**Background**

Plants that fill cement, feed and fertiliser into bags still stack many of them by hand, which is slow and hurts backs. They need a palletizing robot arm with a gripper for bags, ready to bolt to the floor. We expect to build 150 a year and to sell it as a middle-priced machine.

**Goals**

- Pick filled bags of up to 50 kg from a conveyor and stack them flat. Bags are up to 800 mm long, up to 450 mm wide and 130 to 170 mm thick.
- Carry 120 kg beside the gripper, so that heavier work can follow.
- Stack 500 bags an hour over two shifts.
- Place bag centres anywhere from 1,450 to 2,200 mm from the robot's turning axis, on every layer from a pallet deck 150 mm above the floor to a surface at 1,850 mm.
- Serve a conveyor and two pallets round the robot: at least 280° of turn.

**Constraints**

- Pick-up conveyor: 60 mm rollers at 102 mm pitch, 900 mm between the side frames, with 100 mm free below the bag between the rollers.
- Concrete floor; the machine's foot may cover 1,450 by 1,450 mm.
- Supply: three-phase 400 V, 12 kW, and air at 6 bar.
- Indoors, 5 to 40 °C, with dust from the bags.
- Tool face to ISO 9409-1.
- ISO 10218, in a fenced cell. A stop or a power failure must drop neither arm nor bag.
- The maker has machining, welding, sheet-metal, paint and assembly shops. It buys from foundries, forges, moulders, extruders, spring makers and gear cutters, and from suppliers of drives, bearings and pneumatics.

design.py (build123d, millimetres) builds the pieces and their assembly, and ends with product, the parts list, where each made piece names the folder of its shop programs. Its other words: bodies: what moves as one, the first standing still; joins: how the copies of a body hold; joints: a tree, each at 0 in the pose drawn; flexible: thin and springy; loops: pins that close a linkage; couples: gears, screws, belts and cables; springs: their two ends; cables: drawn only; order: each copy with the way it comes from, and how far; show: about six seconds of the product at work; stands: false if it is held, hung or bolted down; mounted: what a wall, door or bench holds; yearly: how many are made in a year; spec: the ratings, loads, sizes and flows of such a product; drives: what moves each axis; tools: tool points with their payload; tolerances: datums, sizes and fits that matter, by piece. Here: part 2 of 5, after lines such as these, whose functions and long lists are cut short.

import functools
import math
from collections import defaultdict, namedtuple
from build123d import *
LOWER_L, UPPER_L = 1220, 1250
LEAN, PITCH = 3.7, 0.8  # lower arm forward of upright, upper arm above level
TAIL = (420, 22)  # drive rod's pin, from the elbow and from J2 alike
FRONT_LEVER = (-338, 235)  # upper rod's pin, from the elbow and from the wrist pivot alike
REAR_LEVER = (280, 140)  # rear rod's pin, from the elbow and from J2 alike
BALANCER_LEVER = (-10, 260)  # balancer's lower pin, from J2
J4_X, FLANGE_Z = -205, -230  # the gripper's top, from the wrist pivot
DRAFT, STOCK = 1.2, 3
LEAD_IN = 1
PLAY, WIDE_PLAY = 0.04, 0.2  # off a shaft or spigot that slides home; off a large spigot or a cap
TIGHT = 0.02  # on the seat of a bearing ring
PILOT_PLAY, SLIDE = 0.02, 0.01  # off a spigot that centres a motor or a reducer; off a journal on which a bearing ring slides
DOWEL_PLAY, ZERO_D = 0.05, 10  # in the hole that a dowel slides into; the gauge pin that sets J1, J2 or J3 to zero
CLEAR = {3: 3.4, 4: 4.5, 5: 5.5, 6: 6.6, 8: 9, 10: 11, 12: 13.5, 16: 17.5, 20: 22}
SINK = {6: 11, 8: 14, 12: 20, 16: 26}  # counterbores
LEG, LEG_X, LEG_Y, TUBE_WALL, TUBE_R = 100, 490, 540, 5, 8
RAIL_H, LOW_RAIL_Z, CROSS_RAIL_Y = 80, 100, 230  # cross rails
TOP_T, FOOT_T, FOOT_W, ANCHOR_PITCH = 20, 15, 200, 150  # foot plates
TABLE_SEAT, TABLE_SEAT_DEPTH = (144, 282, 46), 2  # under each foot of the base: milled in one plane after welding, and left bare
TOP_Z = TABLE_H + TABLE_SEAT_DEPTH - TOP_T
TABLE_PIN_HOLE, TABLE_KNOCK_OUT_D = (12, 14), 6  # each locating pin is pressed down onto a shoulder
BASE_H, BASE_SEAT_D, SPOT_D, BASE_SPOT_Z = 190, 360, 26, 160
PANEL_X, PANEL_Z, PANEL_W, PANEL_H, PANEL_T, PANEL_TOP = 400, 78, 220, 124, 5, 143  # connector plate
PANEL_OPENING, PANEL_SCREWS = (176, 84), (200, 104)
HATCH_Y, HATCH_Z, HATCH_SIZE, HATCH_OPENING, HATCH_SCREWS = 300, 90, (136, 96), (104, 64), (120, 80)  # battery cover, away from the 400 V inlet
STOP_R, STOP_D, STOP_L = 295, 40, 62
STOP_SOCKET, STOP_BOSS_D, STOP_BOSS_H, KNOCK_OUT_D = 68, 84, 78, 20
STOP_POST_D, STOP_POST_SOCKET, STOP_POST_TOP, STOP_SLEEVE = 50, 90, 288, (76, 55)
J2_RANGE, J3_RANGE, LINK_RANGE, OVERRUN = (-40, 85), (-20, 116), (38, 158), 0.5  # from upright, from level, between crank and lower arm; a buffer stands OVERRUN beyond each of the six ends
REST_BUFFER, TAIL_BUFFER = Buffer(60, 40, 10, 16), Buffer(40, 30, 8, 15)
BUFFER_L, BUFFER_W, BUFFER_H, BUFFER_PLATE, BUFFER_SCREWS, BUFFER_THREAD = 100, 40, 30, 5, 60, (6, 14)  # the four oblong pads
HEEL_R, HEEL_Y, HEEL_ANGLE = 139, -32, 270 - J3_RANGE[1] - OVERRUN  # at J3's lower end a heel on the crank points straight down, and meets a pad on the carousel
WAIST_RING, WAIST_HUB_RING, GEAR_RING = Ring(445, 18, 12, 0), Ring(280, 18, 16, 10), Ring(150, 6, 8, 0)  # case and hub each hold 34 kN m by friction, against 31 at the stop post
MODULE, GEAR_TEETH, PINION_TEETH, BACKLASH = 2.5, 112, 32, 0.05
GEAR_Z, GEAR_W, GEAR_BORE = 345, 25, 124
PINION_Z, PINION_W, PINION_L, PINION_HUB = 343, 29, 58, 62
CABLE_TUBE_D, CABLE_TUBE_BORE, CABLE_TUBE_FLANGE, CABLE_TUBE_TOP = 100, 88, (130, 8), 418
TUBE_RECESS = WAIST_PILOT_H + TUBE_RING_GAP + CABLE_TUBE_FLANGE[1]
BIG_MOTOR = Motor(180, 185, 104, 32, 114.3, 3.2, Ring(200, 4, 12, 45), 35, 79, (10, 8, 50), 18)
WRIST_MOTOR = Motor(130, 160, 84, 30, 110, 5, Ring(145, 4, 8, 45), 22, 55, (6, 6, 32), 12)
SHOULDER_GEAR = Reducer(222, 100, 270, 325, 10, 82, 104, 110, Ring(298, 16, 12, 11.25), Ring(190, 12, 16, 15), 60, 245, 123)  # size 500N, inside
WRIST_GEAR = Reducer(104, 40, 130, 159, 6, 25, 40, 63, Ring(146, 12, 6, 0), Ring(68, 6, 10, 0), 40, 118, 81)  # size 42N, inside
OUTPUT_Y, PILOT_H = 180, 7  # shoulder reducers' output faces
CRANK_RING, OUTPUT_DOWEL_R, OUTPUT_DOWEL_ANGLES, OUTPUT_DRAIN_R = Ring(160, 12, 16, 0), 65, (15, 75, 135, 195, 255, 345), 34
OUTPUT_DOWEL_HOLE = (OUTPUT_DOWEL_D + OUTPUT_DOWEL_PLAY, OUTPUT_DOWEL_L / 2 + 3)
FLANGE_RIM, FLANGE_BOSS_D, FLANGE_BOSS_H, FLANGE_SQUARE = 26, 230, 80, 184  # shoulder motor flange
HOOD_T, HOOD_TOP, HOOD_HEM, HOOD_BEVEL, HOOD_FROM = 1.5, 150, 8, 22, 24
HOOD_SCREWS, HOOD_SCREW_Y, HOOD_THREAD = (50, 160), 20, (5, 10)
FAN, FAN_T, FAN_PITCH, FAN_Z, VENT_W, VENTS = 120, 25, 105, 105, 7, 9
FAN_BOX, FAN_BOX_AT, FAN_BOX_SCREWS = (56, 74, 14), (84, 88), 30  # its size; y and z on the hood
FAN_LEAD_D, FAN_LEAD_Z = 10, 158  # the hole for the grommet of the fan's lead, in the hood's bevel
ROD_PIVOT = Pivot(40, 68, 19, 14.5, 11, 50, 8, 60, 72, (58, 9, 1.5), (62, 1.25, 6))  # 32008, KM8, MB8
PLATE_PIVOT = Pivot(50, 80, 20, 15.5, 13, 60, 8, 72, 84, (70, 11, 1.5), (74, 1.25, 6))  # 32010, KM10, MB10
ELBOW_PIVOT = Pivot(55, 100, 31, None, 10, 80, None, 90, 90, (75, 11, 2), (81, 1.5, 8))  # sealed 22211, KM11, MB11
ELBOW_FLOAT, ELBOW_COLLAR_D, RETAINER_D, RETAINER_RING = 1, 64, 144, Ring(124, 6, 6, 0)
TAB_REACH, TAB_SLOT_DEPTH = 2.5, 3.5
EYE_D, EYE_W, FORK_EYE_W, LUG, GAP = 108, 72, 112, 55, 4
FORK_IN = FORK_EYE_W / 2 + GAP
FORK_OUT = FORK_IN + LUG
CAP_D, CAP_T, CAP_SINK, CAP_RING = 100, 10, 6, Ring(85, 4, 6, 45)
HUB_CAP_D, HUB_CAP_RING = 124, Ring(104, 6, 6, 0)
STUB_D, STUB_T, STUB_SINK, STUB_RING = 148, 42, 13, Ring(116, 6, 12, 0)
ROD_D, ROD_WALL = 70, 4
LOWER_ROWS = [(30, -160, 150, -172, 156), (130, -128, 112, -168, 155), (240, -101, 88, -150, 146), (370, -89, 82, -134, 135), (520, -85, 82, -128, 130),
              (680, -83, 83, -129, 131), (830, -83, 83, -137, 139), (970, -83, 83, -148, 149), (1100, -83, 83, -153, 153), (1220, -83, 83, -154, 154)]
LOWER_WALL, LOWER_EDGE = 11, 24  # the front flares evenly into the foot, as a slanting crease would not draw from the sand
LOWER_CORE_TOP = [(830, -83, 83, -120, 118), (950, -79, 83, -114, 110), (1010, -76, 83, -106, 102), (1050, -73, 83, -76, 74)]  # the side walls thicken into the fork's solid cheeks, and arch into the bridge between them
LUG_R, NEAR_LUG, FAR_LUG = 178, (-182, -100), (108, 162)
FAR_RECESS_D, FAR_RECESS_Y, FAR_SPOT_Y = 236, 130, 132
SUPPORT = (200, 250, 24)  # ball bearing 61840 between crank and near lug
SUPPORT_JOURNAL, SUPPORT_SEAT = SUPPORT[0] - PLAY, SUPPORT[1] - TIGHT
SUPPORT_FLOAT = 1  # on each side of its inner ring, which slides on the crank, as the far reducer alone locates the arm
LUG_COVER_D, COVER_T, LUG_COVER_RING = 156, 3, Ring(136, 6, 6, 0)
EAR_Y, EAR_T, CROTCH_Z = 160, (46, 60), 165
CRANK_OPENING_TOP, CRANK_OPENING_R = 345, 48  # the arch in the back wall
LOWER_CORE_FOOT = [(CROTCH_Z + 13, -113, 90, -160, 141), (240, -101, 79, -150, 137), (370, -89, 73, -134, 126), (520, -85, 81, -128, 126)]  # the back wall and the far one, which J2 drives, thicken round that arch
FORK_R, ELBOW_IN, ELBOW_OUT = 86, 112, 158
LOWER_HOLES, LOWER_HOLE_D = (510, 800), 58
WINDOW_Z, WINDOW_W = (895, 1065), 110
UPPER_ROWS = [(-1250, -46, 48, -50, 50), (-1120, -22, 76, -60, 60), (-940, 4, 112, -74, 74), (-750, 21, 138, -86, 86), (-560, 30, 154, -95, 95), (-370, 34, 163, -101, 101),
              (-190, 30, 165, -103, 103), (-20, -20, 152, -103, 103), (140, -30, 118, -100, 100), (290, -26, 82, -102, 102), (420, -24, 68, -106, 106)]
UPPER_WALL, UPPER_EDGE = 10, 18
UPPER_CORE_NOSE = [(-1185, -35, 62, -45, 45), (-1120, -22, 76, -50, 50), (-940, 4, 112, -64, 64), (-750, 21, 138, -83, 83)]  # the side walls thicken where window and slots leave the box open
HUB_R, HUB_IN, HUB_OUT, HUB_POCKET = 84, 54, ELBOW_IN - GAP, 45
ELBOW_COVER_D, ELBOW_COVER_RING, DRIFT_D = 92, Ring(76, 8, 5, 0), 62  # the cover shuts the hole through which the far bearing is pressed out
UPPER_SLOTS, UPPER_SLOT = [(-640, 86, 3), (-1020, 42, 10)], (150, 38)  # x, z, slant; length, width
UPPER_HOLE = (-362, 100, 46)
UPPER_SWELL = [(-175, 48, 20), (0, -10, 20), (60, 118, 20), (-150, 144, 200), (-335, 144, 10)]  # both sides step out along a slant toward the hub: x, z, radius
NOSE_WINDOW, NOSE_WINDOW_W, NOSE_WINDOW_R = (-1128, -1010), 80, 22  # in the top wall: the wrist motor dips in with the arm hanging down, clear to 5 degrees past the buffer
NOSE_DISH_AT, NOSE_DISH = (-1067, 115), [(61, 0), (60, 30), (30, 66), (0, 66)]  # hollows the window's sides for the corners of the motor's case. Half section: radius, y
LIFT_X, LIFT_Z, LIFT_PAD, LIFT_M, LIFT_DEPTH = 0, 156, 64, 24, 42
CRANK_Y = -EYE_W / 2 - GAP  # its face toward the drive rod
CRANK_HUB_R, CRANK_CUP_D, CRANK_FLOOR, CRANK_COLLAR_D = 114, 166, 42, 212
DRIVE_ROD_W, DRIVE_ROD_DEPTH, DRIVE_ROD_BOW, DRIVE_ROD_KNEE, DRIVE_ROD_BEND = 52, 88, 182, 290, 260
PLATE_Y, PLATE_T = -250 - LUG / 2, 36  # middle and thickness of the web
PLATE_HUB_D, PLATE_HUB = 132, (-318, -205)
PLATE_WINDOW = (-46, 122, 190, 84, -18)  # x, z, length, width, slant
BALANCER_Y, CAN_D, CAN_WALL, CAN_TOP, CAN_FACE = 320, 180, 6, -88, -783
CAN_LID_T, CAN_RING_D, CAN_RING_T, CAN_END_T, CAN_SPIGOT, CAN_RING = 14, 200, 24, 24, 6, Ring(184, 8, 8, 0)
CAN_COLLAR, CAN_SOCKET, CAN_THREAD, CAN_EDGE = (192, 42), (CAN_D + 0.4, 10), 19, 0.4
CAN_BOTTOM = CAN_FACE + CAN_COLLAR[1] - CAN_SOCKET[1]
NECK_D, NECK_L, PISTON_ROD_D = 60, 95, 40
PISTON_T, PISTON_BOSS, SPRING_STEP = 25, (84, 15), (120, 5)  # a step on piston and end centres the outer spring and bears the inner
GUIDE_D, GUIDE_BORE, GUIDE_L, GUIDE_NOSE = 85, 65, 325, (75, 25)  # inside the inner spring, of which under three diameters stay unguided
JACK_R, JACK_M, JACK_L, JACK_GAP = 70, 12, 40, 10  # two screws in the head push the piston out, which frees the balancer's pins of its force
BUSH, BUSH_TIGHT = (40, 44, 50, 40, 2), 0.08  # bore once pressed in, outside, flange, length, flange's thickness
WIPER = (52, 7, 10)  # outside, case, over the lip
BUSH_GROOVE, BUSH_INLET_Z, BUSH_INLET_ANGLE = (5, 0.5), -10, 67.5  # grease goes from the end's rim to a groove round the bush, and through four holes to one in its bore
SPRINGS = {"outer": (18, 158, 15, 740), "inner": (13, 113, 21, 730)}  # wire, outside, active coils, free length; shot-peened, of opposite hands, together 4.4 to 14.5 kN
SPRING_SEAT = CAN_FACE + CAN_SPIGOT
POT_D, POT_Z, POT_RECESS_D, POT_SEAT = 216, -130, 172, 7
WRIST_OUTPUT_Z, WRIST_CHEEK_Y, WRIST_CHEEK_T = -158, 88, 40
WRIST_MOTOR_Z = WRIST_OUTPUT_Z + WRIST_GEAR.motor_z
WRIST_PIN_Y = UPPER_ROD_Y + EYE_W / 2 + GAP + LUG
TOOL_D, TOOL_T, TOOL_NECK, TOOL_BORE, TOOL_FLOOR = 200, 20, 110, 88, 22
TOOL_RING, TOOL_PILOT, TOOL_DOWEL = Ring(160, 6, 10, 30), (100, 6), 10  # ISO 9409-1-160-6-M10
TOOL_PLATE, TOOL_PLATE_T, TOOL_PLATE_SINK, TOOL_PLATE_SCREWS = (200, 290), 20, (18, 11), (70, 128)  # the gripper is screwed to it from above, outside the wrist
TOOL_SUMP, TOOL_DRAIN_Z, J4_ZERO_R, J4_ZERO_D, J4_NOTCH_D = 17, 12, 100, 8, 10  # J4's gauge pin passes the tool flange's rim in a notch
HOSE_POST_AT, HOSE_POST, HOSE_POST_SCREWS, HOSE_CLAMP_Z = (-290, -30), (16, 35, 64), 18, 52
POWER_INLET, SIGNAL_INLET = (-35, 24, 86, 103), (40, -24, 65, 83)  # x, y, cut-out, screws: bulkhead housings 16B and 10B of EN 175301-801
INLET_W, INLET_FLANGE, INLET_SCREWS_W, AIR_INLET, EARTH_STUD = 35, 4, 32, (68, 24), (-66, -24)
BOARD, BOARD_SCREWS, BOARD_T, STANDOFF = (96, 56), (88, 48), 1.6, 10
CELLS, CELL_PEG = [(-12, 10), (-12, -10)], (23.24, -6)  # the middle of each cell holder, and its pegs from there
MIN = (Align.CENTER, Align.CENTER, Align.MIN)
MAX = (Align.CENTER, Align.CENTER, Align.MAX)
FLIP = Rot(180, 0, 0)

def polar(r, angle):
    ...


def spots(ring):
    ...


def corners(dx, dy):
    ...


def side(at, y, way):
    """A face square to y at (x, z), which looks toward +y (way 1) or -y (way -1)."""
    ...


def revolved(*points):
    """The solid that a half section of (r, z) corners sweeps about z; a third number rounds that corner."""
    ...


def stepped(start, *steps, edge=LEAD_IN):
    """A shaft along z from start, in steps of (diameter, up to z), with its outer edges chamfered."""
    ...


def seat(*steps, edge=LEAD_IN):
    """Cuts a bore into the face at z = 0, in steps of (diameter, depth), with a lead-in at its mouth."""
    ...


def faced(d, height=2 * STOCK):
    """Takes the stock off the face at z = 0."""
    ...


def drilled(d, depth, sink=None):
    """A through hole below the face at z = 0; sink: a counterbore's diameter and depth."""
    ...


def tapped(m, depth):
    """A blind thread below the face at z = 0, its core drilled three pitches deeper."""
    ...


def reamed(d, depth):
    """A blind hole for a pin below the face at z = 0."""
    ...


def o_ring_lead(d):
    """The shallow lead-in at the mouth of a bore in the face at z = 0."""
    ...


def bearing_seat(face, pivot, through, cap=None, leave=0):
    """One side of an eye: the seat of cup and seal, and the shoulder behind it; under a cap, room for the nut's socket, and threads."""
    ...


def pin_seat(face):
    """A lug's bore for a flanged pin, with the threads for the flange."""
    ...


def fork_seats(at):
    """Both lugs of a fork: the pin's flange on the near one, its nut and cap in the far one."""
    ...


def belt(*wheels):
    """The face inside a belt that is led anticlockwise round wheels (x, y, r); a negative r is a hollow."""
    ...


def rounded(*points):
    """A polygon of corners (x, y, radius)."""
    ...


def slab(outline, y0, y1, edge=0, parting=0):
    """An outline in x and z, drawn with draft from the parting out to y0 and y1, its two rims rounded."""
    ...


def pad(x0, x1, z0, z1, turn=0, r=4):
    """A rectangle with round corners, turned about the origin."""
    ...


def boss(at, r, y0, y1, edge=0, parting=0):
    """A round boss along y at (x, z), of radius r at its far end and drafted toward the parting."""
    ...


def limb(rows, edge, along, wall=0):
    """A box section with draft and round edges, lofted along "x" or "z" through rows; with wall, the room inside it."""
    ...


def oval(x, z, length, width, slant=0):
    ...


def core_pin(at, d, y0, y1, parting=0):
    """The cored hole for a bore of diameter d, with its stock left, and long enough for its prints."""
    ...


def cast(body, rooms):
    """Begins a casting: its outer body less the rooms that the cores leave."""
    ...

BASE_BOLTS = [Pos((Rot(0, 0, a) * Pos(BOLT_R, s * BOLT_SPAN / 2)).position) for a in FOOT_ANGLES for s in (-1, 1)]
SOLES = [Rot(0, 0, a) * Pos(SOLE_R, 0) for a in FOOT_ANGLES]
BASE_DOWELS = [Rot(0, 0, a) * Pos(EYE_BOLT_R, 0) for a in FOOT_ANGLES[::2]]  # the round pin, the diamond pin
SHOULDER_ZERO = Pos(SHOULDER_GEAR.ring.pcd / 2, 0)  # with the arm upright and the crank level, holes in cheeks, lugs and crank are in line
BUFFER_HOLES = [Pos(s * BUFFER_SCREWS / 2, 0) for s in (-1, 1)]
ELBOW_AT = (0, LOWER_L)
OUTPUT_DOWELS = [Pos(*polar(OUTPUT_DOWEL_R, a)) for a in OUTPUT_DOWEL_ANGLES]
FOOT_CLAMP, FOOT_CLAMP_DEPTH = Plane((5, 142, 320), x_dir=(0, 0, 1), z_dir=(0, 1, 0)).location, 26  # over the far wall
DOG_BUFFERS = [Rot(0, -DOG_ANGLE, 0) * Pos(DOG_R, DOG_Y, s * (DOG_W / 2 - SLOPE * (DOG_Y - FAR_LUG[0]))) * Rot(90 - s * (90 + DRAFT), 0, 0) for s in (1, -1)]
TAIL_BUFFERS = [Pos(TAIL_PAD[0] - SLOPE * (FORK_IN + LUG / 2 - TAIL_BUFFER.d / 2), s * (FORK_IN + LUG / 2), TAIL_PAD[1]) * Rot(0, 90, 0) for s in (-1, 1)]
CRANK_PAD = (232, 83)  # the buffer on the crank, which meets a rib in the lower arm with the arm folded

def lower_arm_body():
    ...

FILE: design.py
@functools.cache
def lower_arm_rooms():
    inside = limb([*LOWER_CORE_FOOT, LOWER_ROWS[5], *LOWER_CORE_TOP], LOWER_EDGE, "z", LOWER_WALL)
    x, z, wing = CRANK_PAD[0], CRANK_PAD[1] + BUFFER_H, BUFFER_L / 2 + 4
    half = [(wing, z), (wing, z + 22), (17, z + 30), (17, 300)]
    tee = rounded(*[(x + a, b, 4) for a, b in half], *[(x - a, b, 4) for a, b in half[::-1]])
    rib = slab(Rot(0, 0, 90 - LINK_RANGE[0] + OVERRUN) * tee, -170, CRANK_Y - 6, parting=CRANK_Y - 6)
    foot = slab(rounded((-215, -215, 90), (215, -215, 90), (215, 285, 26), (30, 285, 26), (-10, CROTCH_Z, 26), (-215, CROTCH_Z, 26)), NEAR_LUG[1], FAR_LUG[0], 18)
    opening = slab(pad(5, 215, CROTCH_Z, CRANK_OPENING_TOP, r=CRANK_OPENING_R + 4), NEAR_LUG[1], FAR_LUG[0], CRANK_OPENING_R)
    fork = slab(rounded((-125, 1098, 20), (-30, 1098, 20), (56, 912, 20), (125, 912, 20), (125, 1345, 20), (-125, 1345, 20)), -ELBOW_IN, ELBOW_IN, 14)
    window = slab(rounded((-120, WINDOW_Z[0], 26), (-20, WINDOW_Z[0], 26), (-20, WINDOW_Z[1], 26), (-120, WINDOW_Z[1], 26)), -WINDOW_W / 2, WINDOW_W / 2, 20)
    reliefs = [boss((0, 0), 134, -142, -60, 10, -60), boss((0, 0), FAR_RECESS_D / 2, 60, FAR_RECESS_Y, 5, 60)]
    bores = [boss((0, 0), 114, NEAR_LUG[0] - 40, -120, parting=-120), boss((0, 0), SHOULDER_GEAR.pilot / 2 - STOCK - 2, 110, OUTPUT_Y + 40, parting=110), core_pin(ELBOW_AT, ELBOW_PIVOT.shaft + 4, -200, 200)]
    return [inside - rib, foot + opening - rib, fork, window, *reliefs, *bores, *(boss((0, z), LOWER_HOLE_D / 2 - 1, -170, 170) for z in LOWER_HOLES)]


def make_lower_arm():
    ring = SHOULDER_GEAR.taps
    with BuildPart() as arm:
        cast(lower_arm_body(), lower_arm_rooms())
        with Locations(side((0, 0), NEAR_LUG[0], -1)):
            faced(2 * LUG_R + 4)
            seat((SUPPORT_SEAT, -NEAR_LUG[0] - OUTPUT_Y + SUPPORT[2] + SUPPORT_FLOAT), (SUPPORT[1] - 12, 50))
        with Locations(side((0, 0), FAR_LUG[1], 1) * SHOULDER_ZERO):
            drilled(ZERO_D, FAR_LUG[1] - NEAR_LUG[0])
        with Locations(FOOT_CLAMP):
            drilled(8, FOOT_CLAMP_DEPTH)
        with Locations(*TAIL_BUFFERS):
            drilled(TAIL_BUFFER.m, 24)
        with Locations(*DOG_BUFFERS), Locations(*BUFFER_HOLES):
            tapped(*BUFFER_THREAD)
        with Locations(side((0, 0), FAR_RECESS_Y, -1)), Locations(*spots(LUG_COVER_RING)):
            tapped(LUG_COVER_RING.m, 12)
        with Locations(side((0, 0), OUTPUT_Y, 1)):
            faced(SHOULDER_GEAR.output + 24)
            seat((SHOULDER_GEAR.pilot, OUTPUT_Y - FAR_RECESS_Y + 1))
            with Locations(*spots(ring)):
                drilled(CLEAR[ring.m], 60)
            with Locations(*OUTPUT_DOWELS):
                reamed(*OUTPUT_DOWEL_HOLE)
        with Locations(side((0, 0), FAR_SPOT_Y, 1)), Locations(*spots(ring)):
            drilled(SPOT_D, 6)
        for way in (-1, 1):
            with Locations(side(ELBOW_AT, way * ELBOW_OUT, way)):
                faced(2 * FORK_R + 4)
                seat((ELBOW_PIVOT.shaft, ELBOW_OUT - ELBOW_IN + 1))
                with Locations(*spots(STUB_RING)):
                    tapped(STUB_RING.m, 24)
    return arm.part


def round_cover(d, screws_):
    with BuildPart() as cover:
        with BuildSketch():
            Circle(d / 2)
            with Locations(*spots(screws_)):
                Circle(CLEAR[screws_.m] / 2, mode=Mode.SUBTRACT)
        extrude(amount=COVER_T)
    return cover.part


def make_lug_cover():
    return round_cover(LUG_COVER_D, LUG_COVER_RING)


# ---- Upper arm: the elbow at the origin, the wrist along -x
NOSE = (-UPPER_L, 0)
THROAT_CLAMP = Pos(-150, 0, 167)  # over the top wall
SLOT_CLAMP = Pos(-995, -30, 104) * Rot(0, 0, 90)
FAR_SLOT_CLAMP = Pos(-945, 34, 112) * Rot(0, 0, -35)  # it aims the J4 cables through the middle of the far slot
LIFT = Pos(LIFT_X, 0, LIFT_Z)
ELBOW_COVER = side((0, 0), HUB_IN + 0.5, -1)


@functools.cache
def upper_arm_body():
    with BuildPart() as body:
        add(limb(UPPER_ROWS, UPPER_EDGE, "x"))
        add(boss((0, 0), HUB_R, -HUB_OUT - STOCK, HUB_OUT + STOCK, 5))
        add(slab(rounded(*UPPER_SWELL), 1 - HUB_OUT, HUB_OUT - 1, 3))
        add(boss(NOSE, EYE_D / 2, -FORK_EYE_W / 2 - STOCK, FORK_EYE_W / 2 + STOCK, 2))
        add(boss(TAIL, EYE_D / 2, -FORK_OUT - STOCK, FORK_OUT + STOCK, 2))
        add(slab(pad(LIFT_X - LIFT_PAD / 2, LIFT_X + LIFT_PAD / 2, LIFT_Z - 30, LIFT_Z + STOCK), -LIFT_PAD / 2, LIFT_PAD / 2))
        for way in (-1, 1):  # pockets for the elbow bearings
            with Locations(side((0, 0), way * (HUB_OUT + STOCK), way)):
                Cone(ELBOW_PIVOT.shoulder / 2 - STOCK - 1, ELBOW_PIVOT.shoulder / 2 - STOCK + 1, HUB_POCKET, align=MAX, mode=Mode.SUBTRACT)
    return body.part


@functools.cache
def upper_arm_rooms():
    with BuildPart() as inside:
        add(limb([*UPPER_CORE_NOSE, *UPPER_ROWS[4:-1], (345, -25, 75, -104, 104)], UPPER_EDGE, "x", UPPER_WALL))
        add(slab(pad(LIFT_X - 25, LIFT_X + 25, LIFT_Z - LIFT_DEPTH, LIFT_Z + 20, r=10), -HUB_OUT, HUB_OUT), mode=Mode.SUBTRACT)  # a rib under the lifting thread
        for way in (-1, 1):
            add(boss((0, 0), HUB_R - 8, *sorted((way * HUB_IN, way * HUB_OUT)), parting=way * HUB_OUT), mode=Mode.SUBTRACT)
    throat = slab(rounded((-165, -120, 30), (105, -120, 30), (105, 92, 30), (-165, 92, 30)), -HUB_IN - 0.5, HUB_IN + 0.5, 24)
    fork = slab(rounded((225, -70, 14), (510, -70, 14), (510, 120, 14), (345, 120, 14)), -FORK_IN, FORK_IN, 10)
    openings = [slab(oval(x, z, *UPPER_SLOT, slant), -125, 125) for x, z, slant in UPPER_SLOTS] + [boss(UPPER_HOLE[:2], UPPER_HOLE[2] / 2, -135, 135)]
    openings.append(slab(pad(*NOSE_WINDOW, 36, 130, r=NOSE_WINDOW_R + 2), -NOSE_WINDOW_W / 2, NOSE_WINDOW_W / 2, NOSE_WINDOW_R))
    openings.append(side(NOSE_DISH_AT, 0, 1) * revolved(*[(r, -y) for r, y in NOSE_DISH[:0:-1]], *NOSE_DISH))
    return [inside.part, throat, fork, *openings, core_pin(NOSE, ROD_PIVOT.shoulder, -90, 90), core_pin(TAIL, ROD_PIVOT.shaft + 2, -150, 150)]


def make_upper_arm():
    with BuildPart() as arm:
        cast(upper_arm_body(), upper_arm_rooms())
        for way in (-1, 1):
            with Locations(side((0, 0), way * HUB_OUT, way)):
                faced(2 * HUB_R + 4)
                seat((RETAINER_D + 1, ELBOW_PIVOT.inset))
                with Locations((0, 0, -ELBOW_PIVOT.inset)):  # the near hub is bored through, for the lock nut
                    seat((ELBOW_PIVOT.od - TIGHT, ELBOW_PIVOT.width), (ELBOW_PIVOT.shoulder, (HUB_POCKET if way > 0 else HUB_OUT - HUB_IN + 1) - ELBOW_PIVOT.inset))
                    with Locations(*spots(RETAINER_RING)):
                        tapped(RETAINER_RING.m, 14)
            with Locations(side(NOSE, way * FORK_EYE_W / 2, way)):
                faced(EYE_D + 4)
            bearing_seat(side(NOSE, way * FORK_EYE_W / 2, way), ROD_PIVOT, FORK_EYE_W / 2)
        fork_seats(TAIL)
        with Locations(ELBOW_COVER):
            drilled(DRIFT_D, HUB_OUT - HUB_POCKET - HUB_IN)
            with Locations(*spots(ELBOW_COVER_RING)):
                drilled(ELBOW_COVER_RING.m, HUB_OUT - HUB_POCKET - HUB_IN)
        with Locations(THROAT_CLAMP, SLOT_CLAMP, FAR_SLOT_CLAMP):
            drilled(8, 20)
        with Locations(LIFT):
            Box(LIFT_PAD + 2, LIFT_PAD + 2, 2 * STOCK, align=MIN, mode=Mode.SUBTRACT)
            drilled(LIFT_M, LIFT_DEPTH + 1)
    return arm.part


def make_elbow_cover():
    return round_cover(ELBOW_COVER_D, ELBOW_COVER_RING)


# ---- Crank: J2 at the origin
CRANK_PARTING = CRANK_Y - LUG / 2
CRANK_FLOOR_Y = -OUTPUT_Y + CRANK_FLOOR
CRANK_BUFFER = Pos(CRANK_PAD[0], CRANK_PARTING, CRANK_PAD[1])
CRANK_ZERO = side((0, 0), CRANK_PARTING - 20, -1) * SHOULDER_ZERO
HEEL_TOP = HEEL_Y + BUFFER_L / 2
JOURNAL_L = SUPPORT[2] + 2 * SUPPORT_FLOAT


@functools.cache
def crank_body():
    tip = HEEL_R + BUFFER_W / 2
    heel = Rot(0, 0, HEEL_ANGLE) * rounded((*polar(96, -52), 4), (*polar(tip, -18), 12), (tip, 0, 3), (96, 0, 4))
    with BuildPart() as body:
        add(slab(belt((0, 0, 92), (*TAIL, 46)), CRANK_PARTING - 20, CRANK_PARTING + 20, 8, CRANK_PARTING))
        add(boss((0, 0), CRANK_HUB_R, CRANK_PARTING - 26, CRANK_Y + STOCK, 2, CRANK_PARTING))
        add(boss((0, 0), CRANK_COLLAR_D / 2, -OUTPUT_Y - STOCK, CRANK_PARTING, parting=CRANK_PARTING))
        add(boss(TAIL, EYE_D / 2, CRANK_Y - LUG - STOCK, CRANK_Y + STOCK, 2, CRANK_PARTING))
        add(slab(pad(CRANK_PAD[0] - BUFFER_L / 2 - 4, CRANK_PAD[0] + BUFFER_L / 2 + 4, CRANK_PAD[1] - 24, CRANK_PAD[1]), CRANK_PARTING - 22, CRANK_PARTING + 22, parting=CRANK_PARTING))
        add(slab(heel, HEEL_Y - BUFFER_L / 2, HEEL_TOP, parting=CRANK_PARTING))
        add(boss((0, 0), HEEL_R - BUFFER_W / 2, CRANK_Y + STOCK, HEEL_TOP + 1, parting=HEEL_TOP + 1), mode=Mode.SUBTRACT)
    return body.part


@functools.cache
def crank_rooms():
    cup = boss((0, 0), CRANK_CUP_D / 2, CRANK_FLOOR_Y, CRANK_Y + 40, 2, CRANK_PARTING)
    return [cup, boss((0, 0), SHOULDER_GEAR.pilot / 2 - STOCK - 2, -OUTPUT_Y - 30, -130, parting=-130), core_pin(TAIL, ROD_PIVOT.shaft, CRANK_PARTING - 60, CRANK_PARTING + 60, CRANK_PARTING)]


def make_crank():
    with BuildPart() as crank:
        cast(crank_body(), crank_rooms())
        with Locations(side((0, 0), -OUTPUT_Y, -1)):
            faced(CRANK_COLLAR_D + 8)
            add(revolved((SUPPORT_JOURNAL / 2 - LEAD_IN, 0), (SUPPORT_JOURNAL / 2, -LEAD_IN), (SUPPORT_JOURNAL / 2, -JOURNAL_L), (CRANK_HUB_R, -JOURNAL_L), (CRANK_HUB_R, 0)), mode=Mode.SUBTRACT)
            seat((SHOULDER_GEAR.pilot, CRANK_FLOOR + 3))
            with Locations(*spots(CRANK_RING)):
                tapped(CRANK_RING.m, 28)
            with Locations(*OUTPUT_DOWELS):
                reamed(*OUTPUT_DOWEL_HOLE)
        with Locations(CRANK_ZERO):
            drilled(ZERO_D, 40)
        with Locations(CRANK_BUFFER), Locations(*BUFFER_HOLES):
            tapped(*BUFFER_THREAD)
        with Locations(side((0, 0), CRANK_Y, 1)):
            faced(2 * CRANK_HUB_R + 6)
        with Locations(side(TAIL, CRANK_Y, 1), side(TAIL, CRANK_Y - LUG, -1)):
            faced(EYE_D + 4)
        pin_seat(side(TAIL, CRANK_Y - LUG, -1))
    return crank.part


# ---- Drive rod: the crank's pin at the origin, bowed to the rear
DRIVE_EYES = (((0, 0), EYE_W), (ELBOW_AT, FORK_EYE_W))


@functools.cache
def drive_rod_body():
    half, x = DRIVE_ROD_DEPTH / 2, DRIVE_ROD_BOW - DRIVE_ROD_BEND
    low, high = DRIVE_ROD_KNEE, LOWER_L - DRIVE_ROD_KNEE
    outline = belt((0, 0, half), (x, low, DRIVE_ROD_BEND + half), (x, high, DRIVE_ROD_BEND + half), (*ELBOW_AT, half), (x, high, half - DRIVE_ROD_BEND), (x, low, half - DRIVE_ROD_BEND))
    with BuildPart() as body:
        add(slab(outline, -DRIVE_ROD_W / 2, DRIVE_ROD_W / 2, 16))
        for at, width in DRIVE_EYES:
            add(boss(at, EYE_D / 2, -width / 2 - STOCK, width / 2 + STOCK, 2))
    return body.part


def drive_rod_rooms():
    return [core_pin(at, ROD_PIVOT.shoulder, -width / 2 - 35, width / 2 + 35) for at, width in DRIVE_EYES]


def make_drive_rod():
    with BuildPart() as rod:
        cast(drive_rod_body(), drive_rod_rooms())
        for at, width in DRIVE_EYES:
            for way in (-1, 1):
                with Locations(side(at, way * width / 2, way)):
                    faced(EYE_D + 4)
                bearing_seat(side(at, way * width / 2, way), ROD_PIVOT, width / 2, CAP_RING if (width, way) == (EYE_W, 1) else None)
    return rod.part


# ---- Elbow plate: the elbow at the origin
PLATE_PINS = ((FRONT_LEVER, -1), (REAR_LEVER, 1))  # and the side on which each pin's flange lies


@functools.cache
def elbow_plate_body():
    x, z, length, width, slant = PLATE_WINDOW
    with BuildPart() as body:
        add(slab(belt((0, 0, 60), (*REAR_LEVER, 46), (190, 882, -700), (*FRONT_LEVER, 46)), PLATE_Y - PLATE_T / 2, PLATE_Y + PLATE_T / 2, 8, PLATE_Y))
        for way in (-1, 1):
            add(Solid.make_loft([(Plane.XZ.offset(-PLATE_Y - way * out) * Pos(x, z) * Rot(0, 0, slant) * Face(Wire([Edge.make_ellipse(length / 2 + wider, width / 2 + wider)]))).outer_wire()
                                 for out, wider in ((0, 0), (PLATE_T / 2 + 1, 3))], ruled=True), mode=Mode.SUBTRACT)
        add(boss((0, 0), PLATE_HUB_D / 2, PLATE_HUB[0] - STOCK, PLATE_HUB[1] + STOCK, 2, PLATE_Y))
        for at, _ in PLATE_PINS:
            add(boss(at, EYE_D / 2, PLATE_Y - LUG / 2 - STOCK, PLATE_Y + LUG / 2 + STOCK, 2, PLATE_Y))
    return body.part


def elbow_plate_rooms():
    return [core_pin((0, 0), PLATE_PIVOT.shoulder, PLATE_HUB[0] - 35, PLATE_HUB[1] + 35, PLATE_Y), *(core_pin(at, ROD_PIVOT.shaft, PLATE_Y - 60, PLATE_Y + 60, PLATE_Y) for at, _ in PLATE_PINS)]


def make_elbow_plate():
    with BuildPart() as plate:
        cast(elbow_plate_body(), elbow_plate_rooms())
        for y, way in zip(PLATE_HUB, (-1, 1)):
            with Locations(side((0, 0), y, way)):
                faced(PLATE_HUB_D + 4)
            bearing_seat(side((0, 0), y, way), PLATE_PIVOT, (PLATE_HUB[1] - PLATE_HUB[0]) / 2, HUB_CAP_RING if way < 0 else None)
        for at, way in PLATE_PINS:
            with Locations(side(at, PLATE_Y - LUG / 2, -1), side(at, PLATE_Y + LUG / 2, 1)):
                faced(EYE_D + 4)
            pin_seat(side(at, PLATE_Y + way * LUG / 2, way))
    return plate.part


# ---- Wrist: its pivot at the origin. Struts: z, x, y, width in x, thickness in y
WRIST_TOP_Y = WRIST_PIN_Y - LUG / 2
WRIST_INLET = side((J4_X - 26, -66), 83, 1)  # grease goes in above the reducer and leaves through the tool flange
J4_ZERO = Pos(0, J4_ZERO_R)
WRIST_CLAMP = side((-80, -42), WRIST_CHEEK_Y + WRIST_CHEEK_T / 2, 1)  # it takes the pull of the J4 cables off their plugs
FRONT_STRUT = [(-112, -243, -58, 112, 60), (-66, -262, -84, 98, 42), (20, -288, -102, 78, 32), (130, -316, -122, 66, 30), (FRONT_LEVER[1], FRONT_LEVER[0], WRIST_TOP_Y, 64, 32)]
SIDE_STRUT = [(-10, -20, -92, 66, 38), (60, -112, -104, 64, 30), (150, -230, -122, 62, 28), (FRONT_LEVER[1] - 10, FRONT_LEVER[0] + 8, WRIST_TOP_Y, 62, 30)]


def strut(rows):
    return Solid.make_loft([rounded(*[(x + a * w / 2, y + b * t / 2, 9) for a, b in ((-1, -1), (1, -1), (1, 1), (-1, 1))]).moved(Pos(0, 0, z)).outer_wire() for z, x, y, w, t in rows])

@functools.cache
def wrist_body():
    r, top = POT_D / 2, WRIST_MOTOR_Z + STOCK
    with BuildPart() as body:
        with Locations((J4_X, 0, 0)):
            add(revolved((0, POT_Z - STOCK), (r, POT_Z - STOCK), (r, POT_Z + 22, 10), (r - 14, POT_Z + 44, 30), (r - 16, top - 8), (0, top - 8)))
        with BuildSketch(Plane.XY.offset(top)), Locations((J4_X, 0)):
            RectangleRounded(WRIST_MOTOR.side, WRIST_MOTOR.side, 16)
        extrude(amount=-12)
        add(slab(belt((J4_X + 50, -88, 32), (-40, -30, 36)), -86, 86, 12))
        for way in (-1, 1):
            add(slab(belt((J4_X + 62, -84, 28), (0, 0, 50)), way * WRIST_CHEEK_Y - WRIST_CHEEK_T / 2, way * WRIST_CHEEK_Y + WRIST_CHEEK_T / 2, 10, way * WRIST_CHEEK_Y))
        add(boss((0, 0), EYE_D / 2, -FORK_OUT - STOCK, FORK_OUT + STOCK, 2))
        add(strut(FRONT_STRUT))
        add(strut(SIDE_STRUT))
        add(boss(FRONT_LEVER, EYE_D / 2, WRIST_PIN_Y - LUG - STOCK, WRIST_PIN_Y + STOCK, 2, WRIST_TOP_Y))
    return body.part


@functools.cache
def wrist_rooms():
    fork = slab(rounded((-100, -150, 14), (95, -150, 14), (95, 90, 14), (-100, 90, 14)), -FORK_IN, FORK_IN, 10)
    bore = Pos(J4_X, 0, 0) * revolved((0, POT_Z - 30), (WRIST_GEAR.case / 2 - STOCK, POT_Z - 30), (WRIST_GEAR.case / 2 - STOCK, -88), (WRIST_MOTOR.spigot / 2 - STOCK, -78), (WRIST_MOTOR.spigot / 2 - STOCK, -10), (0, -10))
    return [fork, bore, core_pin((0, 0), ROD_PIVOT.shaft + 2, -150, 150), core_pin(FRONT_LEVER, ROD_PIVOT.shaft, WRIST_TOP_Y - 60, WRIST_TOP_Y + 60, WRIST_TOP_Y)]


def make_wrist():
    seat_z = WRIST_OUTPUT_Z + WRIST_GEAR.back_z
    with BuildPart() as wrist:
        cast(wrist_body(), wrist_rooms())
        with Locations(Pos(J4_X, 0, POT_Z) * FLIP):
            faced(POT_D + 4)
            seat((POT_RECESS_D, seat_z - POT_Z), (WRIST_GEAR.case, WRIST_OUTPUT_Z + WRIST_GEAR.top - POT_Z + 3))
        with Locations(Pos(J4_X, 0, POT_Z) * J4_ZERO * FLIP):
            reamed(J4_ZERO_D, 14)
        with Locations(Pos(J4_X, 0, seat_z) * FLIP):
            o_ring_lead(WRIST_GEAR.case)
            with Locations(*spots(WRIST_GEAR.ring)):
                tapped(WRIST_GEAR.ring.m, 12)
        with Locations((J4_X, 0, WRIST_MOTOR_Z)):
            Box(WRIST_MOTOR.side + 2, WRIST_MOTOR.side + 2, STOCK, align=MIN, mode=Mode.SUBTRACT)
            seat((WRIST_MOTOR.spigot, POT_SEAT))
            with Locations(*spots(WRIST_MOTOR.ring)):
                tapped(WRIST_MOTOR.ring.m, 16)
        with Locations(WRIST_INLET):
            faced(18, 14)
            drilled(6.8, 44, (8, 10))
        with Locations(WRIST_CLAMP):
            tapped(8, 13)
        fork_seats((0, 0))
        with Locations(side(FRONT_LEVER, WRIST_PIN_Y, 1), side(FRONT_LEVER, WRIST_PIN_Y - LUG, -1)):
            faced(EYE_D + 4)
        pin_seat(side(FRONT_LEVER, WRIST_PIN_Y, 1))
    return wrist.part


# ---- Shoulder motor flange: its face on the reducer at z = 0
FLANGE_L = SHOULDER_GEAR.motor_z - SHOULDER_GEAR.back_z
FLANGE_SINK = 13
FLANGE_RECESS = SHOULDER_GEAR.top - SHOULDER_GEAR.back_z + 0.1  # centres the motor on the reducer's spigot
FLANGE_INLET = Pos(0, 102, FLANGE_BOSS_H - 2)  # grease leaves through the reducer's output
OUTPUT_DRAIN = Pos(-OUTPUT_DRAIN_R, 0, -PILOT_H) * FLIP


@functools.cache
def motor_flange_body():
    r = SHOULDER_GEAR.flange / 2 + STOCK
    with BuildPart() as body:
        add(revolved((0, -STOCK), (r + 0.7, -STOCK), (r, FLANGE_RIM), (FLANGE_BOSS_D / 2 + 2, FLANGE_RIM, 6), (FLANGE_BOSS_D / 2, FLANGE_BOSS_H, 4), (0, FLANGE_BOSS_H)))
        with BuildSketch(Plane.XY.offset(FLANGE_RIM)):
            RectangleRounded(FLANGE_SQUARE + 2, FLANGE_SQUARE + 2, 34)
        extrude(amount=FLANGE_L + STOCK - FLANGE_RIM, taper=DRAFT)
    return body.part


def motor_flange_rooms():
    return [revolved((0, -35), (106, -35), (107, -STOCK), (105, 58, 8), (76, 60, 8), (68, 104, 12), (30.5, 106), (29, FLANGE_L + 30), (0, FLANGE_L + 30))]


def make_motor_flange():
    gear = SHOULDER_GEAR
    with BuildPart() as flange:
        cast(motor_flange_body(), motor_flange_rooms())
        with Locations(FLIP):
            faced(gear.flange + 20)
            seat((gear.case, FLANGE_RECESS))
        add(revolved((gear.flange / 2 - WIDE_PLAY / 2, -1), (gear.flange / 2 + 10, -1), (gear.flange / 2 + 10, FLANGE_RIM), (gear.flange / 2 - WIDE_PLAY / 2, FLANGE_RIM)), mode=Mode.SUBTRACT)
        with Locations((0, 0, FLANGE_RIM)), Locations(*spots(gear.ring)):
            drilled(CLEAR[gear.ring.m], FLANGE_RIM, (SINK[gear.ring.m], FLANGE_SINK))
        with Locations((0, 0, FLANGE_L)):
            faced(2 * FLANGE_SQUARE)
            seat((BIG_MOTOR.spigot, 6), (80, 22), (gear.hub + 8, 40))  # motor's spigot, shaft seal
            with Locations(*spots(BIG_MOTOR.ring)):
                tapped(BIG_MOTOR.ring.m, 20)
        with Locations(FLANGE_INLET):
            faced(18, 3)
            tapped(8, 32)
    return flange.part


# ---- Table
LEG_L, SHORT_RAIL, LONG_RAIL = TOP_Z - FOOT_T, 2 * LEG_X - LEG, 2 * LEG_Y - LEG


def box_tube(w, h, length):
    with BuildPart() as tube:
        with BuildSketch():
            RectangleRounded(w, h, TUBE_R)
            RectangleRounded(w - 2 * TUBE_WALL, h - 2 * TUBE_WALL, TUBE_R - TUBE_WALL, mode=Mode.SUBTRACT)
        extrude(amount=length)
    return tube.part


def make_leg():
    return box_tube(LEG, LEG, LEG_L)


def make_short_rail():
    return box_tube(LEG, RAIL_H, SHORT_RAIL)


def make_long_rail():
    return box_tube(LEG, RAIL_H, LONG_RAIL)


def make_table_top():
    with BuildPart() as top:
        with BuildSketch():
            RectangleRounded(2 * LEG_X + LEG, 2 * LEG_Y + LEG, TUBE_R)
            with Locations(*BASE_BOLTS):
                Circle(CLEAR[20] / 2, mode=Mode.SUBTRACT)
        extrude(amount=TOP_T)
        with BuildSketch(Plane.XY.offset(TOP_T)), Locations(*SOLES):
            RectangleRounded(*TABLE_SEAT)
        extrude(amount=-TABLE_SEAT_DEPTH, mode=Mode.SUBTRACT)
        with Locations((0, 0, TOP_T - TABLE_SEAT_DEPTH)), Locations(*BASE_DOWELS):
            reamed(*TABLE_PIN_HOLE)
            drilled(TABLE_KNOCK_OUT_D, TOP_T)
    return top.part


def make_foot_plate():
    with BuildPart() as plate:
        with BuildSketch():
            RectangleRounded(FOOT_W, FOOT_W, 12)
            with Locations(*corners(ANCHOR_PITCH, ANCHOR_PITCH)):
                Circle(9, mode=Mode.SUBTRACT)  # M16 floor anchors
        extrude(amount=FOOT_T)
    return plate.part


# ---- Connector plate and battery board
def inlet_screws(inlet):
    return [Pos(*inlet[:2]) * p for p in corners(inlet[3], INLET_SCREWS_W)]


def make_connector_plate():
    with BuildPart() as plate:
        with BuildSketch():
            RectangleRounded(PANEL_W, PANEL_H, 8)
            for inlet in (POWER_INLET, SIGNAL_INLET):
                with Locations(inlet[:2]):
                    RectangleRounded(inlet[2], INLET_W, 3, mode=Mode.SUBTRACT)
            for places, d in ((corners(*PANEL_SCREWS), CLEAR[6]), (inlet_screws(POWER_INLET) + inlet_screws(SIGNAL_INLET), 4), ([AIR_INLET], 16.5), ([EARTH_STUD], 6)):
                with Locations(*places):
                    Circle(d / 2, mode=Mode.SUBTRACT)
        extrude(amount=PANEL_T)
    return plate.part


def make_battery_cover():
    with BuildPart() as cover:
        with BuildSketch():
            RectangleRounded(*HATCH_SIZE, 8)
            for pattern, d in ((HATCH_SCREWS, CLEAR[6]), (BOARD_SCREWS, 3)):
                with Locations(*corners(*pattern)):
                    Circle(d / 2, mode=Mode.SUBTRACT)
        extrude(amount=PANEL_T)
    return cover.part


def make_battery_board():
    with BuildPart() as board:
        with BuildSketch():
            Rectangle(*BOARD)
            with Locations(*corners(*BOARD_SCREWS)):
                Circle(1.6, mode=Mode.SUBTRACT)
            with Locations(*CELLS), Locations(CELL_PEG, -Vector(CELL_PEG)):
                Circle(1.32, mode=Mode.SUBTRACT)
        extrude(amount=BOARD_T)
    return board.part


# ---- J1 gears, cable tube and stop
TUBE_Z = BASE_H - TUBE_RECESS
KEYWAY_TO = BIG_MOTOR.shaft / 2 + 3.3  # DIN 6885
SET_SCREW = Pos(PINION_HUB / 2, 0, 44) * Rot(0, 90, 0)
GEAR_SINK = 9
STOP_POST_L = STOP_POST_TOP - PANEL_TOP + STOP_POST_SOCKET


def teeth(count):
    """A spur gear's outline: involute flanks at 20 degrees, a tooth on +x."""
    pitch, pressure = MODULE * count / 2, math.radians(20)
    base, root, tip = pitch * math.cos(pressure), pitch - 1.25 * MODULE, pitch + MODULE
    involute = lambda a: math.tan(a) - a
    half = lambda r: math.degrees((math.pi * MODULE - 2 * BACKLASH) / (4 * pitch) + involute(pressure) - involute(math.acos(min(base / r, 1))))
    edges, step = [], 360 / count
    for turn in (k * step for k in range(count)):
        rise, fall = ([polar(r, turn + way * half(r)) for r in (root, pitch, tip)] for way in (-1, 1))
        edges += [Edge.make_three_point_arc(*rise), Edge.make_line(rise[2], fall[2]), Edge.make_three_point_arc(*fall[::-1]), Edge.make_line(fall[0], polar(root, turn + step - half(root)))]
    return Face(Wire(edges))


def make_centre_gear():
    with BuildPart() as gear:
        extrude(teeth(GEAR_TEETH), GEAR_W)
        with Locations(FLIP):
            seat((GEAR_BORE, GEAR_W))
        with Locations((0, 0, GEAR_W)), Locations(*spots(GEAR_RING)):
            drilled(CLEAR[GEAR_RING.m], GEAR_W, (SINK[GEAR_RING.m], GEAR_SINK))
    return gear.part


def make_pinion():
    with BuildPart() as pinion:
        extrude(teeth(PINION_TEETH), PINION_W)
        add(stepped(PINION_W - 5, (PINION_HUB, PINION_L)))
        with Locations((0, 0, PINION_L)):
            seat((BIG_MOTOR.shaft, PINION_L))
        Box(KEYWAY_TO, BIG_MOTOR.key[0], PINION_L, align=(Align.MIN, Align.CENTER, Align.MIN), mode=Mode.SUBTRACT)
        with Locations(SET_SCREW):
            drilled(8, PINION_HUB / 2 - KEYWAY_TO + 1)
    return pinion.part


def make_cable_tube():
    length = CABLE_TUBE_TOP - TUBE_Z
    with BuildPart() as tube:
        add(stepped(0, (CABLE_TUBE_FLANGE[0] + 4 * TIGHT, CABLE_TUBE_FLANGE[1]), (CABLE_TUBE_D - PLAY, length)))
        with Locations(Pos(0, 0, length), FLIP):
            seat((CABLE_TUBE_BORE, length - 10), edge=2)
    return tube.part


def make_stop_pin():
    with BuildPart() as pin:
        add(stepped(-STOP_SOCKET, (STOP_D + 2 * TIGHT, STOP_L)))
    return pin.part


def make_stop_post():
    with BuildPart() as post:
        add(stepped(0, (STOP_POST_D + 2 * TIGHT, STOP_POST_L)))
    return post.part


# ---- Pins, stubs and caps: the face that seats is z = 0, the outside +z
PIN_SHOULDER = LUG + GAP + ROD_PIVOT.inset
PIN_L = LUG + GAP + EYE_W + 1
SLEEVE_L = 55
FORK_PIN_L = LUG + GAP + FORK_EYE_W - ROD_PIVOT.inset + SLEEVE_L + 12
STUB_SHOULDER = ELBOW_OUT - HUB_OUT + ELBOW_PIVOT.inset
PLATE_STUB = (-ELBOW_OUT - PLATE_HUB[1] + PLATE_PIVOT.inset, -ELBOW_OUT - PLATE_HUB[0] + 1)  # shoulder, end
BALANCER_STUB = (BALANCER_Y - EYE_W / 2 - ELBOW_OUT + ROD_PIVOT.inset, BALANCER_Y + EYE_W / 2 - ELBOW_OUT + 1)
THREAD_L = 16  # under a lock nut
STUB_L = STUB_SHOULDER + ELBOW_PIVOT.width
PLATE_STUB_L = STUB_L + THREAD_L - 2


def flange_holes(ring, thickness, sink):
    with Locations((0, 0, thickness)), Locations(*spots(ring)):
        drilled(CLEAR[ring.m], thickness, (SINK[ring.m], sink))


def tab_slot(pivot, end):
    """The slot for a tab washer, on +x, in the thread that ends at z = end."""
    with BuildSketch(Plane.YZ.offset(pivot.bore / 2 - TAB_SLOT_DEPTH), mode=Mode.PRIVATE) as slot, Locations((0, end)):
        SlotCenterToCenter(2 * THREAD_L, pivot.washer[2] + 1, rotation=90)
    extrude(slot.sketch, TAB_SLOT_DEPTH + 1, mode=Mode.SUBTRACT)


def flanged_pin(length):
    """The cone at the shoulder is pressed on; the one under the nut slides."""
    with BuildPart() as pin:
        add(stepped(-length, (ROD_PIVOT.bore - SLIDE, -PIN_SHOULDER - ROD_PIVOT.width), (ROD_PIVOT.bore + TIGHT, -PIN_SHOULDER), (ROD_PIVOT.shaft - PLAY, 0), (CAP_D, CAP_T)))
        tab_slot(ROD_PIVOT, -length)
        flange_holes(CAP_RING, CAP_T, CAP_SINK)
    return pin.part


def make_rod_pin():
    return flanged_pin(PIN_L)


def make_fork_pin():
    return flanged_pin(FORK_PIN_L)


def make_fork_sleeve():
    with BuildPart() as sleeve:
        add(stepped(0, (ROD_PIVOT.shaft - PLAY, SLEEVE_L)))
        with Locations(Pos(0, 0, SLEEVE_L), FLIP):
            seat((ROD_PIVOT.bore + 0.1, SLEEVE_L - 5), edge=0.5)
    return sleeve.part


def cap(d, pivot, ring):
    with BuildPart() as lid:
        add(stepped(-3, (pivot.mouth - WIDE_PLAY, 0), (d, CAP_T), edge=0.8))
        with Locations(Pos(0, 0, -3) * FLIP):
            seat((pivot.mouth - 8, 6), edge=0)
        flange_holes(ring, CAP_T, CAP_SINK)
    return lid.part


def make_eye_cap():
    return cap(CAP_D, ROD_PIVOT, CAP_RING)


def make_hub_cap():
    return cap(HUB_CAP_D, PLATE_PIVOT, HUB_CAP_RING)


def stub(length, shoulder, *outer):
    with BuildPart() as shaft:
        add(stepped(-length, (ELBOW_PIVOT.bore - SLIDE, -shoulder), (ELBOW_COLLAR_D, ELBOW_IN - ELBOW_OUT), (ELBOW_PIVOT.shaft - PILOT_PLAY, 0), (STUB_D, STUB_T), *outer))
        flange_holes(STUB_RING, STUB_T, STUB_SINK)
    return shaft.part


def make_bearing_retainer():
    with BuildPart() as retainer:
        add(stepped(0, (RETAINER_D, CAP_T)))
        with Locations(FLIP):
            seat((ELBOW_PIVOT.shoulder, CAP_T))
        flange_holes(RETAINER_RING, CAP_T, CAP_SINK)
    return retainer.part


def journal(pivot, shoulder, end):
    """The steps of a stub under a seal and two cones, of which the outer one slides."""
    return (pivot.shaft - PLAY, shoulder), (pivot.bore + TIGHT, shoulder + pivot.width), (pivot.bore - SLIDE, end)


def make_plate_stub():
    with BuildPart() as shaft:
        add(stub(PLATE_STUB_L, STUB_SHOULDER, *journal(PLATE_PIVOT, *PLATE_STUB)))
        tab_slot(ELBOW_PIVOT, -PLATE_STUB_L)
        tab_slot(PLATE_PIVOT, PLATE_STUB[1])
    return shaft.part


def make_balancer_stub():
    with BuildPart() as shaft:
        add(stub(STUB_L, STUB_SHOULDER - ELBOW_FLOAT, (ELBOW_COLLAR_D, BALANCER_STUB[0] - ROD_PIVOT.inset - GAP), *journal(ROD_PIVOT, *BALANCER_STUB)))
        tab_slot(ROD_PIVOT, BALANCER_STUB[1])
    return shaft.part


# ---- Levelling rods: a tube welded between two eyes
COPE = 42.5  # from an eye's axis to the tube's horns


def make_rod_eye():
    with BuildPart() as eye:
        add(stepped(-EYE_W / 2, (EYE_D, EYE_W / 2)))
        bearing_seat(Pos(0, 0, EYE_W / 2), ROD_PIVOT, EYE_W / 2, CAP_RING)
        bearing_seat(Pos(0, 0, -EYE_W / 2) * FLIP, ROD_PIVOT, EYE_W / 2)
    return eye.part


def rod_tube(length):
    with BuildPart() as tube:
        with BuildSketch(Plane.YZ.offset(COPE)):
            Circle(ROD_D / 2)
            Circle(ROD_D / 2 - ROD_WALL, mode=Mode.SUBTRACT)
        extrude(amount=length - 2 * COPE)
        with Locations((0, 0), (length, 0)):
            Cylinder(EYE_D / 2, 2 * ROD_D, mode=Mode.SUBTRACT)
    return tube.part


def make_rear_rod():
    return rod_tube(LOWER_L)


def make_upper_rod():
    return rod_tube(UPPER_L)


# ---- Balancer; the saddles take eyes whose axes lie along y
CAN_BORE = CAN_D - 2 * CAN_WALL
SADDLE_TOP = -46
BALANCER_L = math.hypot(-LOWER_L * math.sin(math.radians(LEAN)) - BALANCER_LEVER[0], LOWER_L * math.cos(math.radians(LEAN)) - BALANCER_LEVER[1])
PISTON_ROD_L = 703
PISTON_Z = -BALANCER_L + NECK_L + PISTON_ROD_L + PISTON_BOSS[1]  # its face on the springs
SPRING_RISE = {"outer": 0, "inner": SPRING_STEP[1]}
SPRING_L = {name: PISTON_Z - SPRING_SEAT - 2 * rise for name, rise in SPRING_RISE.items()}
BUSH_BOSS, BREATHER = (70, 31), Pos(59, 0)
BUSH_DEPTH = WIPER[1] + BUSH[4]
BUSH_INLET = Rot(0, 0, BUSH_INLET_ANGLE) * Pos(CAN_RING_D / 2, 0, BUSH_INLET_Z) * Rot(0, 90, 0)
BUSH_INLET_L = (CAN_RING_D - BUSH[1]) / 2 + 1
CAN_LID = Pos(0, 0, CAN_TOP + CAN_LID_T)
JACKS, CAN_INLET = [Pos(s * JACK_R, 0) for s in (-1, 1)], Pos(0, JACK_R)


def make_balancer_tube():
    with BuildPart() as tube:
        with BuildSketch():
            Circle(CAN_D / 2)
            Circle(CAN_BORE / 2, mode=Mode.SUBTRACT)
        extrude(amount=CAN_TOP - CAN_BOTTOM)
    return tube.part


def balancer_head_blank():
    return stepped(CAN_TOP - CAN_SPIGOT, (CAN_BORE - 0.6, CAN_TOP), (CAN_D, CAN_TOP + CAN_LID_T), (NECK_D, SADDLE_TOP))


def make_balancer_head():
    with BuildPart() as head:
        add(balancer_head_blank())
        Cylinder(EYE_D / 2, CAN_D, rotation=(90, 0, 0), mode=Mode.SUBTRACT)
        for places, m in ((JACKS, JACK_M), ([CAN_INLET], 8)):
            with Locations(CAN_LID), Locations(*places):
                drilled(m, CAN_LID_T + CAN_SPIGOT)
    return head.part


def make_balancer_ring():
    with BuildPart() as ring:
        add(stepped(0, (CAN_RING_D, CAN_RING_T), CAN_COLLAR, edge=CAN_EDGE))
        with Locations((0, 0, CAN_COLLAR[1])):
            seat(CAN_SOCKET, edge=CAN_EDGE)
        with Locations(FLIP):
            seat((CAN_BORE, CAN_COLLAR[1]))
            with Locations(*spots(CAN_RING)):
                tapped(CAN_RING.m, CAN_THREAD)
    return ring.part


def make_balancer_end():
    with BuildPart() as end:
        add(stepped(-CAN_END_T, (CAN_RING_D, 0), (CAN_BORE - 0.2, CAN_SPIGOT), (SPRING_STEP[0], CAN_SPIGOT + SPRING_STEP[1]), BUSH_BOSS))
        with Locations(Pos(0, 0, -CAN_END_T) * FLIP):
            seat((WIPER[0], BUSH_DEPTH), (BUSH[1] - BUSH_TIGHT, CAN_END_T + BUSH_BOSS[1]))
            with Locations(*spots(CAN_RING)):
                drilled(CLEAR[CAN_RING.m], CAN_END_T)
            with Locations(BREATHER):
                drilled(6, CAN_END_T + CAN_SPIGOT + SPRING_STEP[1])
        with Locations(BUSH_INLET):
            drilled(6.8, BUSH_INLET_L, (8, 10))
    return end.part


def make_piston():
    with BuildPart() as piston:
        add(stepped(-PISTON_BOSS[1], (PISTON_BOSS[0], -SPRING_STEP[1]), (SPRING_STEP[0], 0), (CAN_BORE - 0.8, PISTON_T)))
        with Locations((0, 0, PISTON_T)):
            drilled(CLEAR[20], PISTON_T + PISTON_BOSS[1])
    return piston.part


def make_piston_rod():
    with BuildPart() as rod:
        Cylinder(PISTON_ROD_D / 2, PISTON_ROD_L, align=MIN)
        with Locations(Pos(0, 0, PISTON_ROD_L), FLIP):
            tapped(20, 35)
    return rod.part


def eye_neck_blank():
    return stepped(-NECK_L, (NECK_D, SADDLE_TOP))


def make_eye_neck():
    with BuildPart() as neck:
        add(eye_neck_blank())
        Cylinder(EYE_D / 2, CAN_D, rotation=(90, 0, 0), mode=Mode.SUBTRACT)
        with Locations(Pos(0, 0, -NECK_L) * FLIP):
            drilled(20, NECK_L)
    return neck.part


def make_spring_guide():
    r, bore = GUIDE_D / 2, GUIDE_BORE / 2
    with BuildPart() as guide:
        add(revolved((bore, 0), (r, 0), (r, GUIDE_L - GUIDE_NOSE[1]), (GUIDE_NOSE[0] / 2, GUIDE_L), (bore, GUIDE_L)))
        with Locations(FLIP):
            seat((BUSH_BOSS[0] - 0.1, BUSH_BOSS[1] - CAN_SPIGOT - SPRING_STEP[1] + 2))
    return guide.part


def spring(name):
    wire, outside, _, _ = SPRINGS[name]
    with BuildPart() as coil:
        with BuildSketch():
            Circle(outside / 2)
            Circle(outside / 2 - wire, mode=Mode.SUBTRACT)
        extrude(amount=SPRING_L[name])
    return coil.part


def make_outer_spring():
    return spring("outer")


def make_inner_spring():
    return spring("inner")


# ---- Motor hood, in the motor's frame: a channel with bevelled corners and a flap at each end
HOOD_HALF = BIG_MOTOR.side / 2 - 2 + HOOD_T
HOOD_R = HOOD_T  # inside its bends
HOOD_TO = BIG_MOTOR.length + 1
HOOD_STRIP = HOOD_HALF - HOOD_BEVEL - 3  # half the width at which the flaps hang on the top
HOOD_WINGS = (HOOD_FROM + HOOD_R + 1, HOOD_TO - HOOD_R - 1)
HOOD_FLAPS = (BIG_MOTOR.side / 2 + 2, HOOD_HEM)  # lower edges, front and rear
HOOD_ARCH = BIG_MOTOR.cap_d / 2 + 3
VENT_SLOTS = [(x, 2 * math.sqrt(56 ** 2 - x ** 2)) for x in ((k - (VENTS - 1) / 2) * 12 for k in range(VENTS))]  # x, length
HOOD_SIDES = [Plane((way * HOOD_HALF, 0, 0), x_dir=(0, 0, 1), z_dir=(way, 0, 0)).location for way in (-1, 1)]
HOOD_LID = Plane((0, HOOD_TOP, FAN_Z), x_dir=(1, 0, 0), z_dir=(0, 1, 0)).location
FAN_BOX_FACE = HOOD_SIDES[0] * Pos(FAN_BOX_AT[1], FAN_BOX_AT[0])
FAN_BOX_HOLES = [Pos(s * FAN_BOX_SCREWS / 2, 14) for s in (-1, 1)]
FAN_LEAD = Plane((HOOD_BEVEL / 2 - HOOD_HALF, HOOD_TOP - HOOD_BEVEL / 2, FAN_LEAD_Z), x_dir=(0, 0, 1), z_dir=(-1, 1, 0)).location


def hood_screws(way):
    return [Pos(z, -way * HOOD_SCREW_Y) for z in HOOD_SCREWS]


def hood_flap(bottom):
    """A flap below its bend, seen along the motor."""
    top, reach = HOOD_TOP - HOOD_T - HOOD_R, HOOD_HALF - HOOD_STRIP
    half = [(HOOD_HALF, bottom), (HOOD_HALF, top - reach - 2), (HOOD_STRIP, top - 2), (HOOD_STRIP, top)]
    with BuildSketch() as flap:
        Polygon(*half, *[(-x, y) for x, y in half[::-1]], align=None)
        Circle(HOOD_ARCH, mode=Mode.SUBTRACT)
    return flap.sketch


def make_motor_hood():
    def channel(inset, r):
        x, y, bevel = HOOD_HALF - inset, HOOD_TOP - inset, HOOD_BEVEL - inset * (2 - math.sqrt(2))
        half = [(x, HOOD_HEM - inset, 0), (x, y - bevel, r), (x - bevel, y, r)]
        return Pos(0, 0, HOOD_WINGS[0]) * rounded(*half, *[(-a, b, c) for a, b, c in half[::-1]])

    def lid(inset, r):
        z0, z1, y, low = HOOD_FROM - HOOD_T + inset, HOOD_TO + HOOD_T - inset, HOOD_TOP - inset, HOOD_TOP - 4 - inset
        return Plane.YZ * rounded((low, z0, 0), (y, z0, r), (y, z1, r), (low, z1, 0))

    with BuildPart() as hood:
        extrude(channel(0, HOOD_R + HOOD_T) - channel(HOOD_T, HOOD_R), HOOD_WINGS[1] - HOOD_WINGS[0], dir=(0, 0, 1))
        extrude(lid(0, HOOD_R + HOOD_T) - lid(HOOD_T, HOOD_R), HOOD_STRIP, both=True)
        for z, bottom in zip((HOOD_FROM - HOOD_T, HOOD_TO), HOOD_FLAPS):
            extrude(Pos(0, 0, z) * hood_flap(bottom), HOOD_T, dir=(0, 0, 1))
        with BuildSketch(Plane(HOOD_LID)):
            for x, length in VENT_SLOTS:
                with Locations((x, 0)):
                    SlotOverall(length, VENT_W, rotation=90)
            with Locations(*corners(FAN_PITCH, FAN_PITCH)):
                Circle(CLEAR[4] / 2)
        extrude(amount=-HOOD_T, mode=Mode.SUBTRACT)
        for way, face in zip((-1, 1), HOOD_SIDES):
            with Locations(face), Locations(*hood_screws(way)):
                drilled(CLEAR[5], HOOD_T)
        with Locations(FAN_BOX_FACE), Locations(*FAN_BOX_HOLES):
            drilled(CLEAR[4], HOOD_T)
        with Locations(FAN_LEAD):
            drilled(FAN_LEAD_D, HOOD_T)
    return hood.part


# ---- Tool flange and gripper frame
TOOL_L = WRIST_OUTPUT_Z - FLANGE_Z - TOOL_PLATE_T
WRIST_DOWEL, TOOL_DRAIN = Pos(*polar(WRIST_GEAR.taps.pcd / 2, 30)), side((0, TOOL_L - TOOL_DRAIN_Z), TOOL_NECK / 2, 1)
TOOL_PLATE_HOLES = [Pos(a * TOOL_PLATE_SCREWS[0], b * TOOL_PLATE_SCREWS[1]) for a in (-1, 0, 1) for b in (-1, 1)]
HOSE_POST_FOOT = Pos(*HOSE_POST_AT) * Rot(0, 0, -90)
HOSE_POST_HOLES = [Pos(0, s * HOSE_POST_SCREWS / 2) for s in (-1, 1)]
DOWEL = Pos(TOOL_RING.pcd / 2, 0)
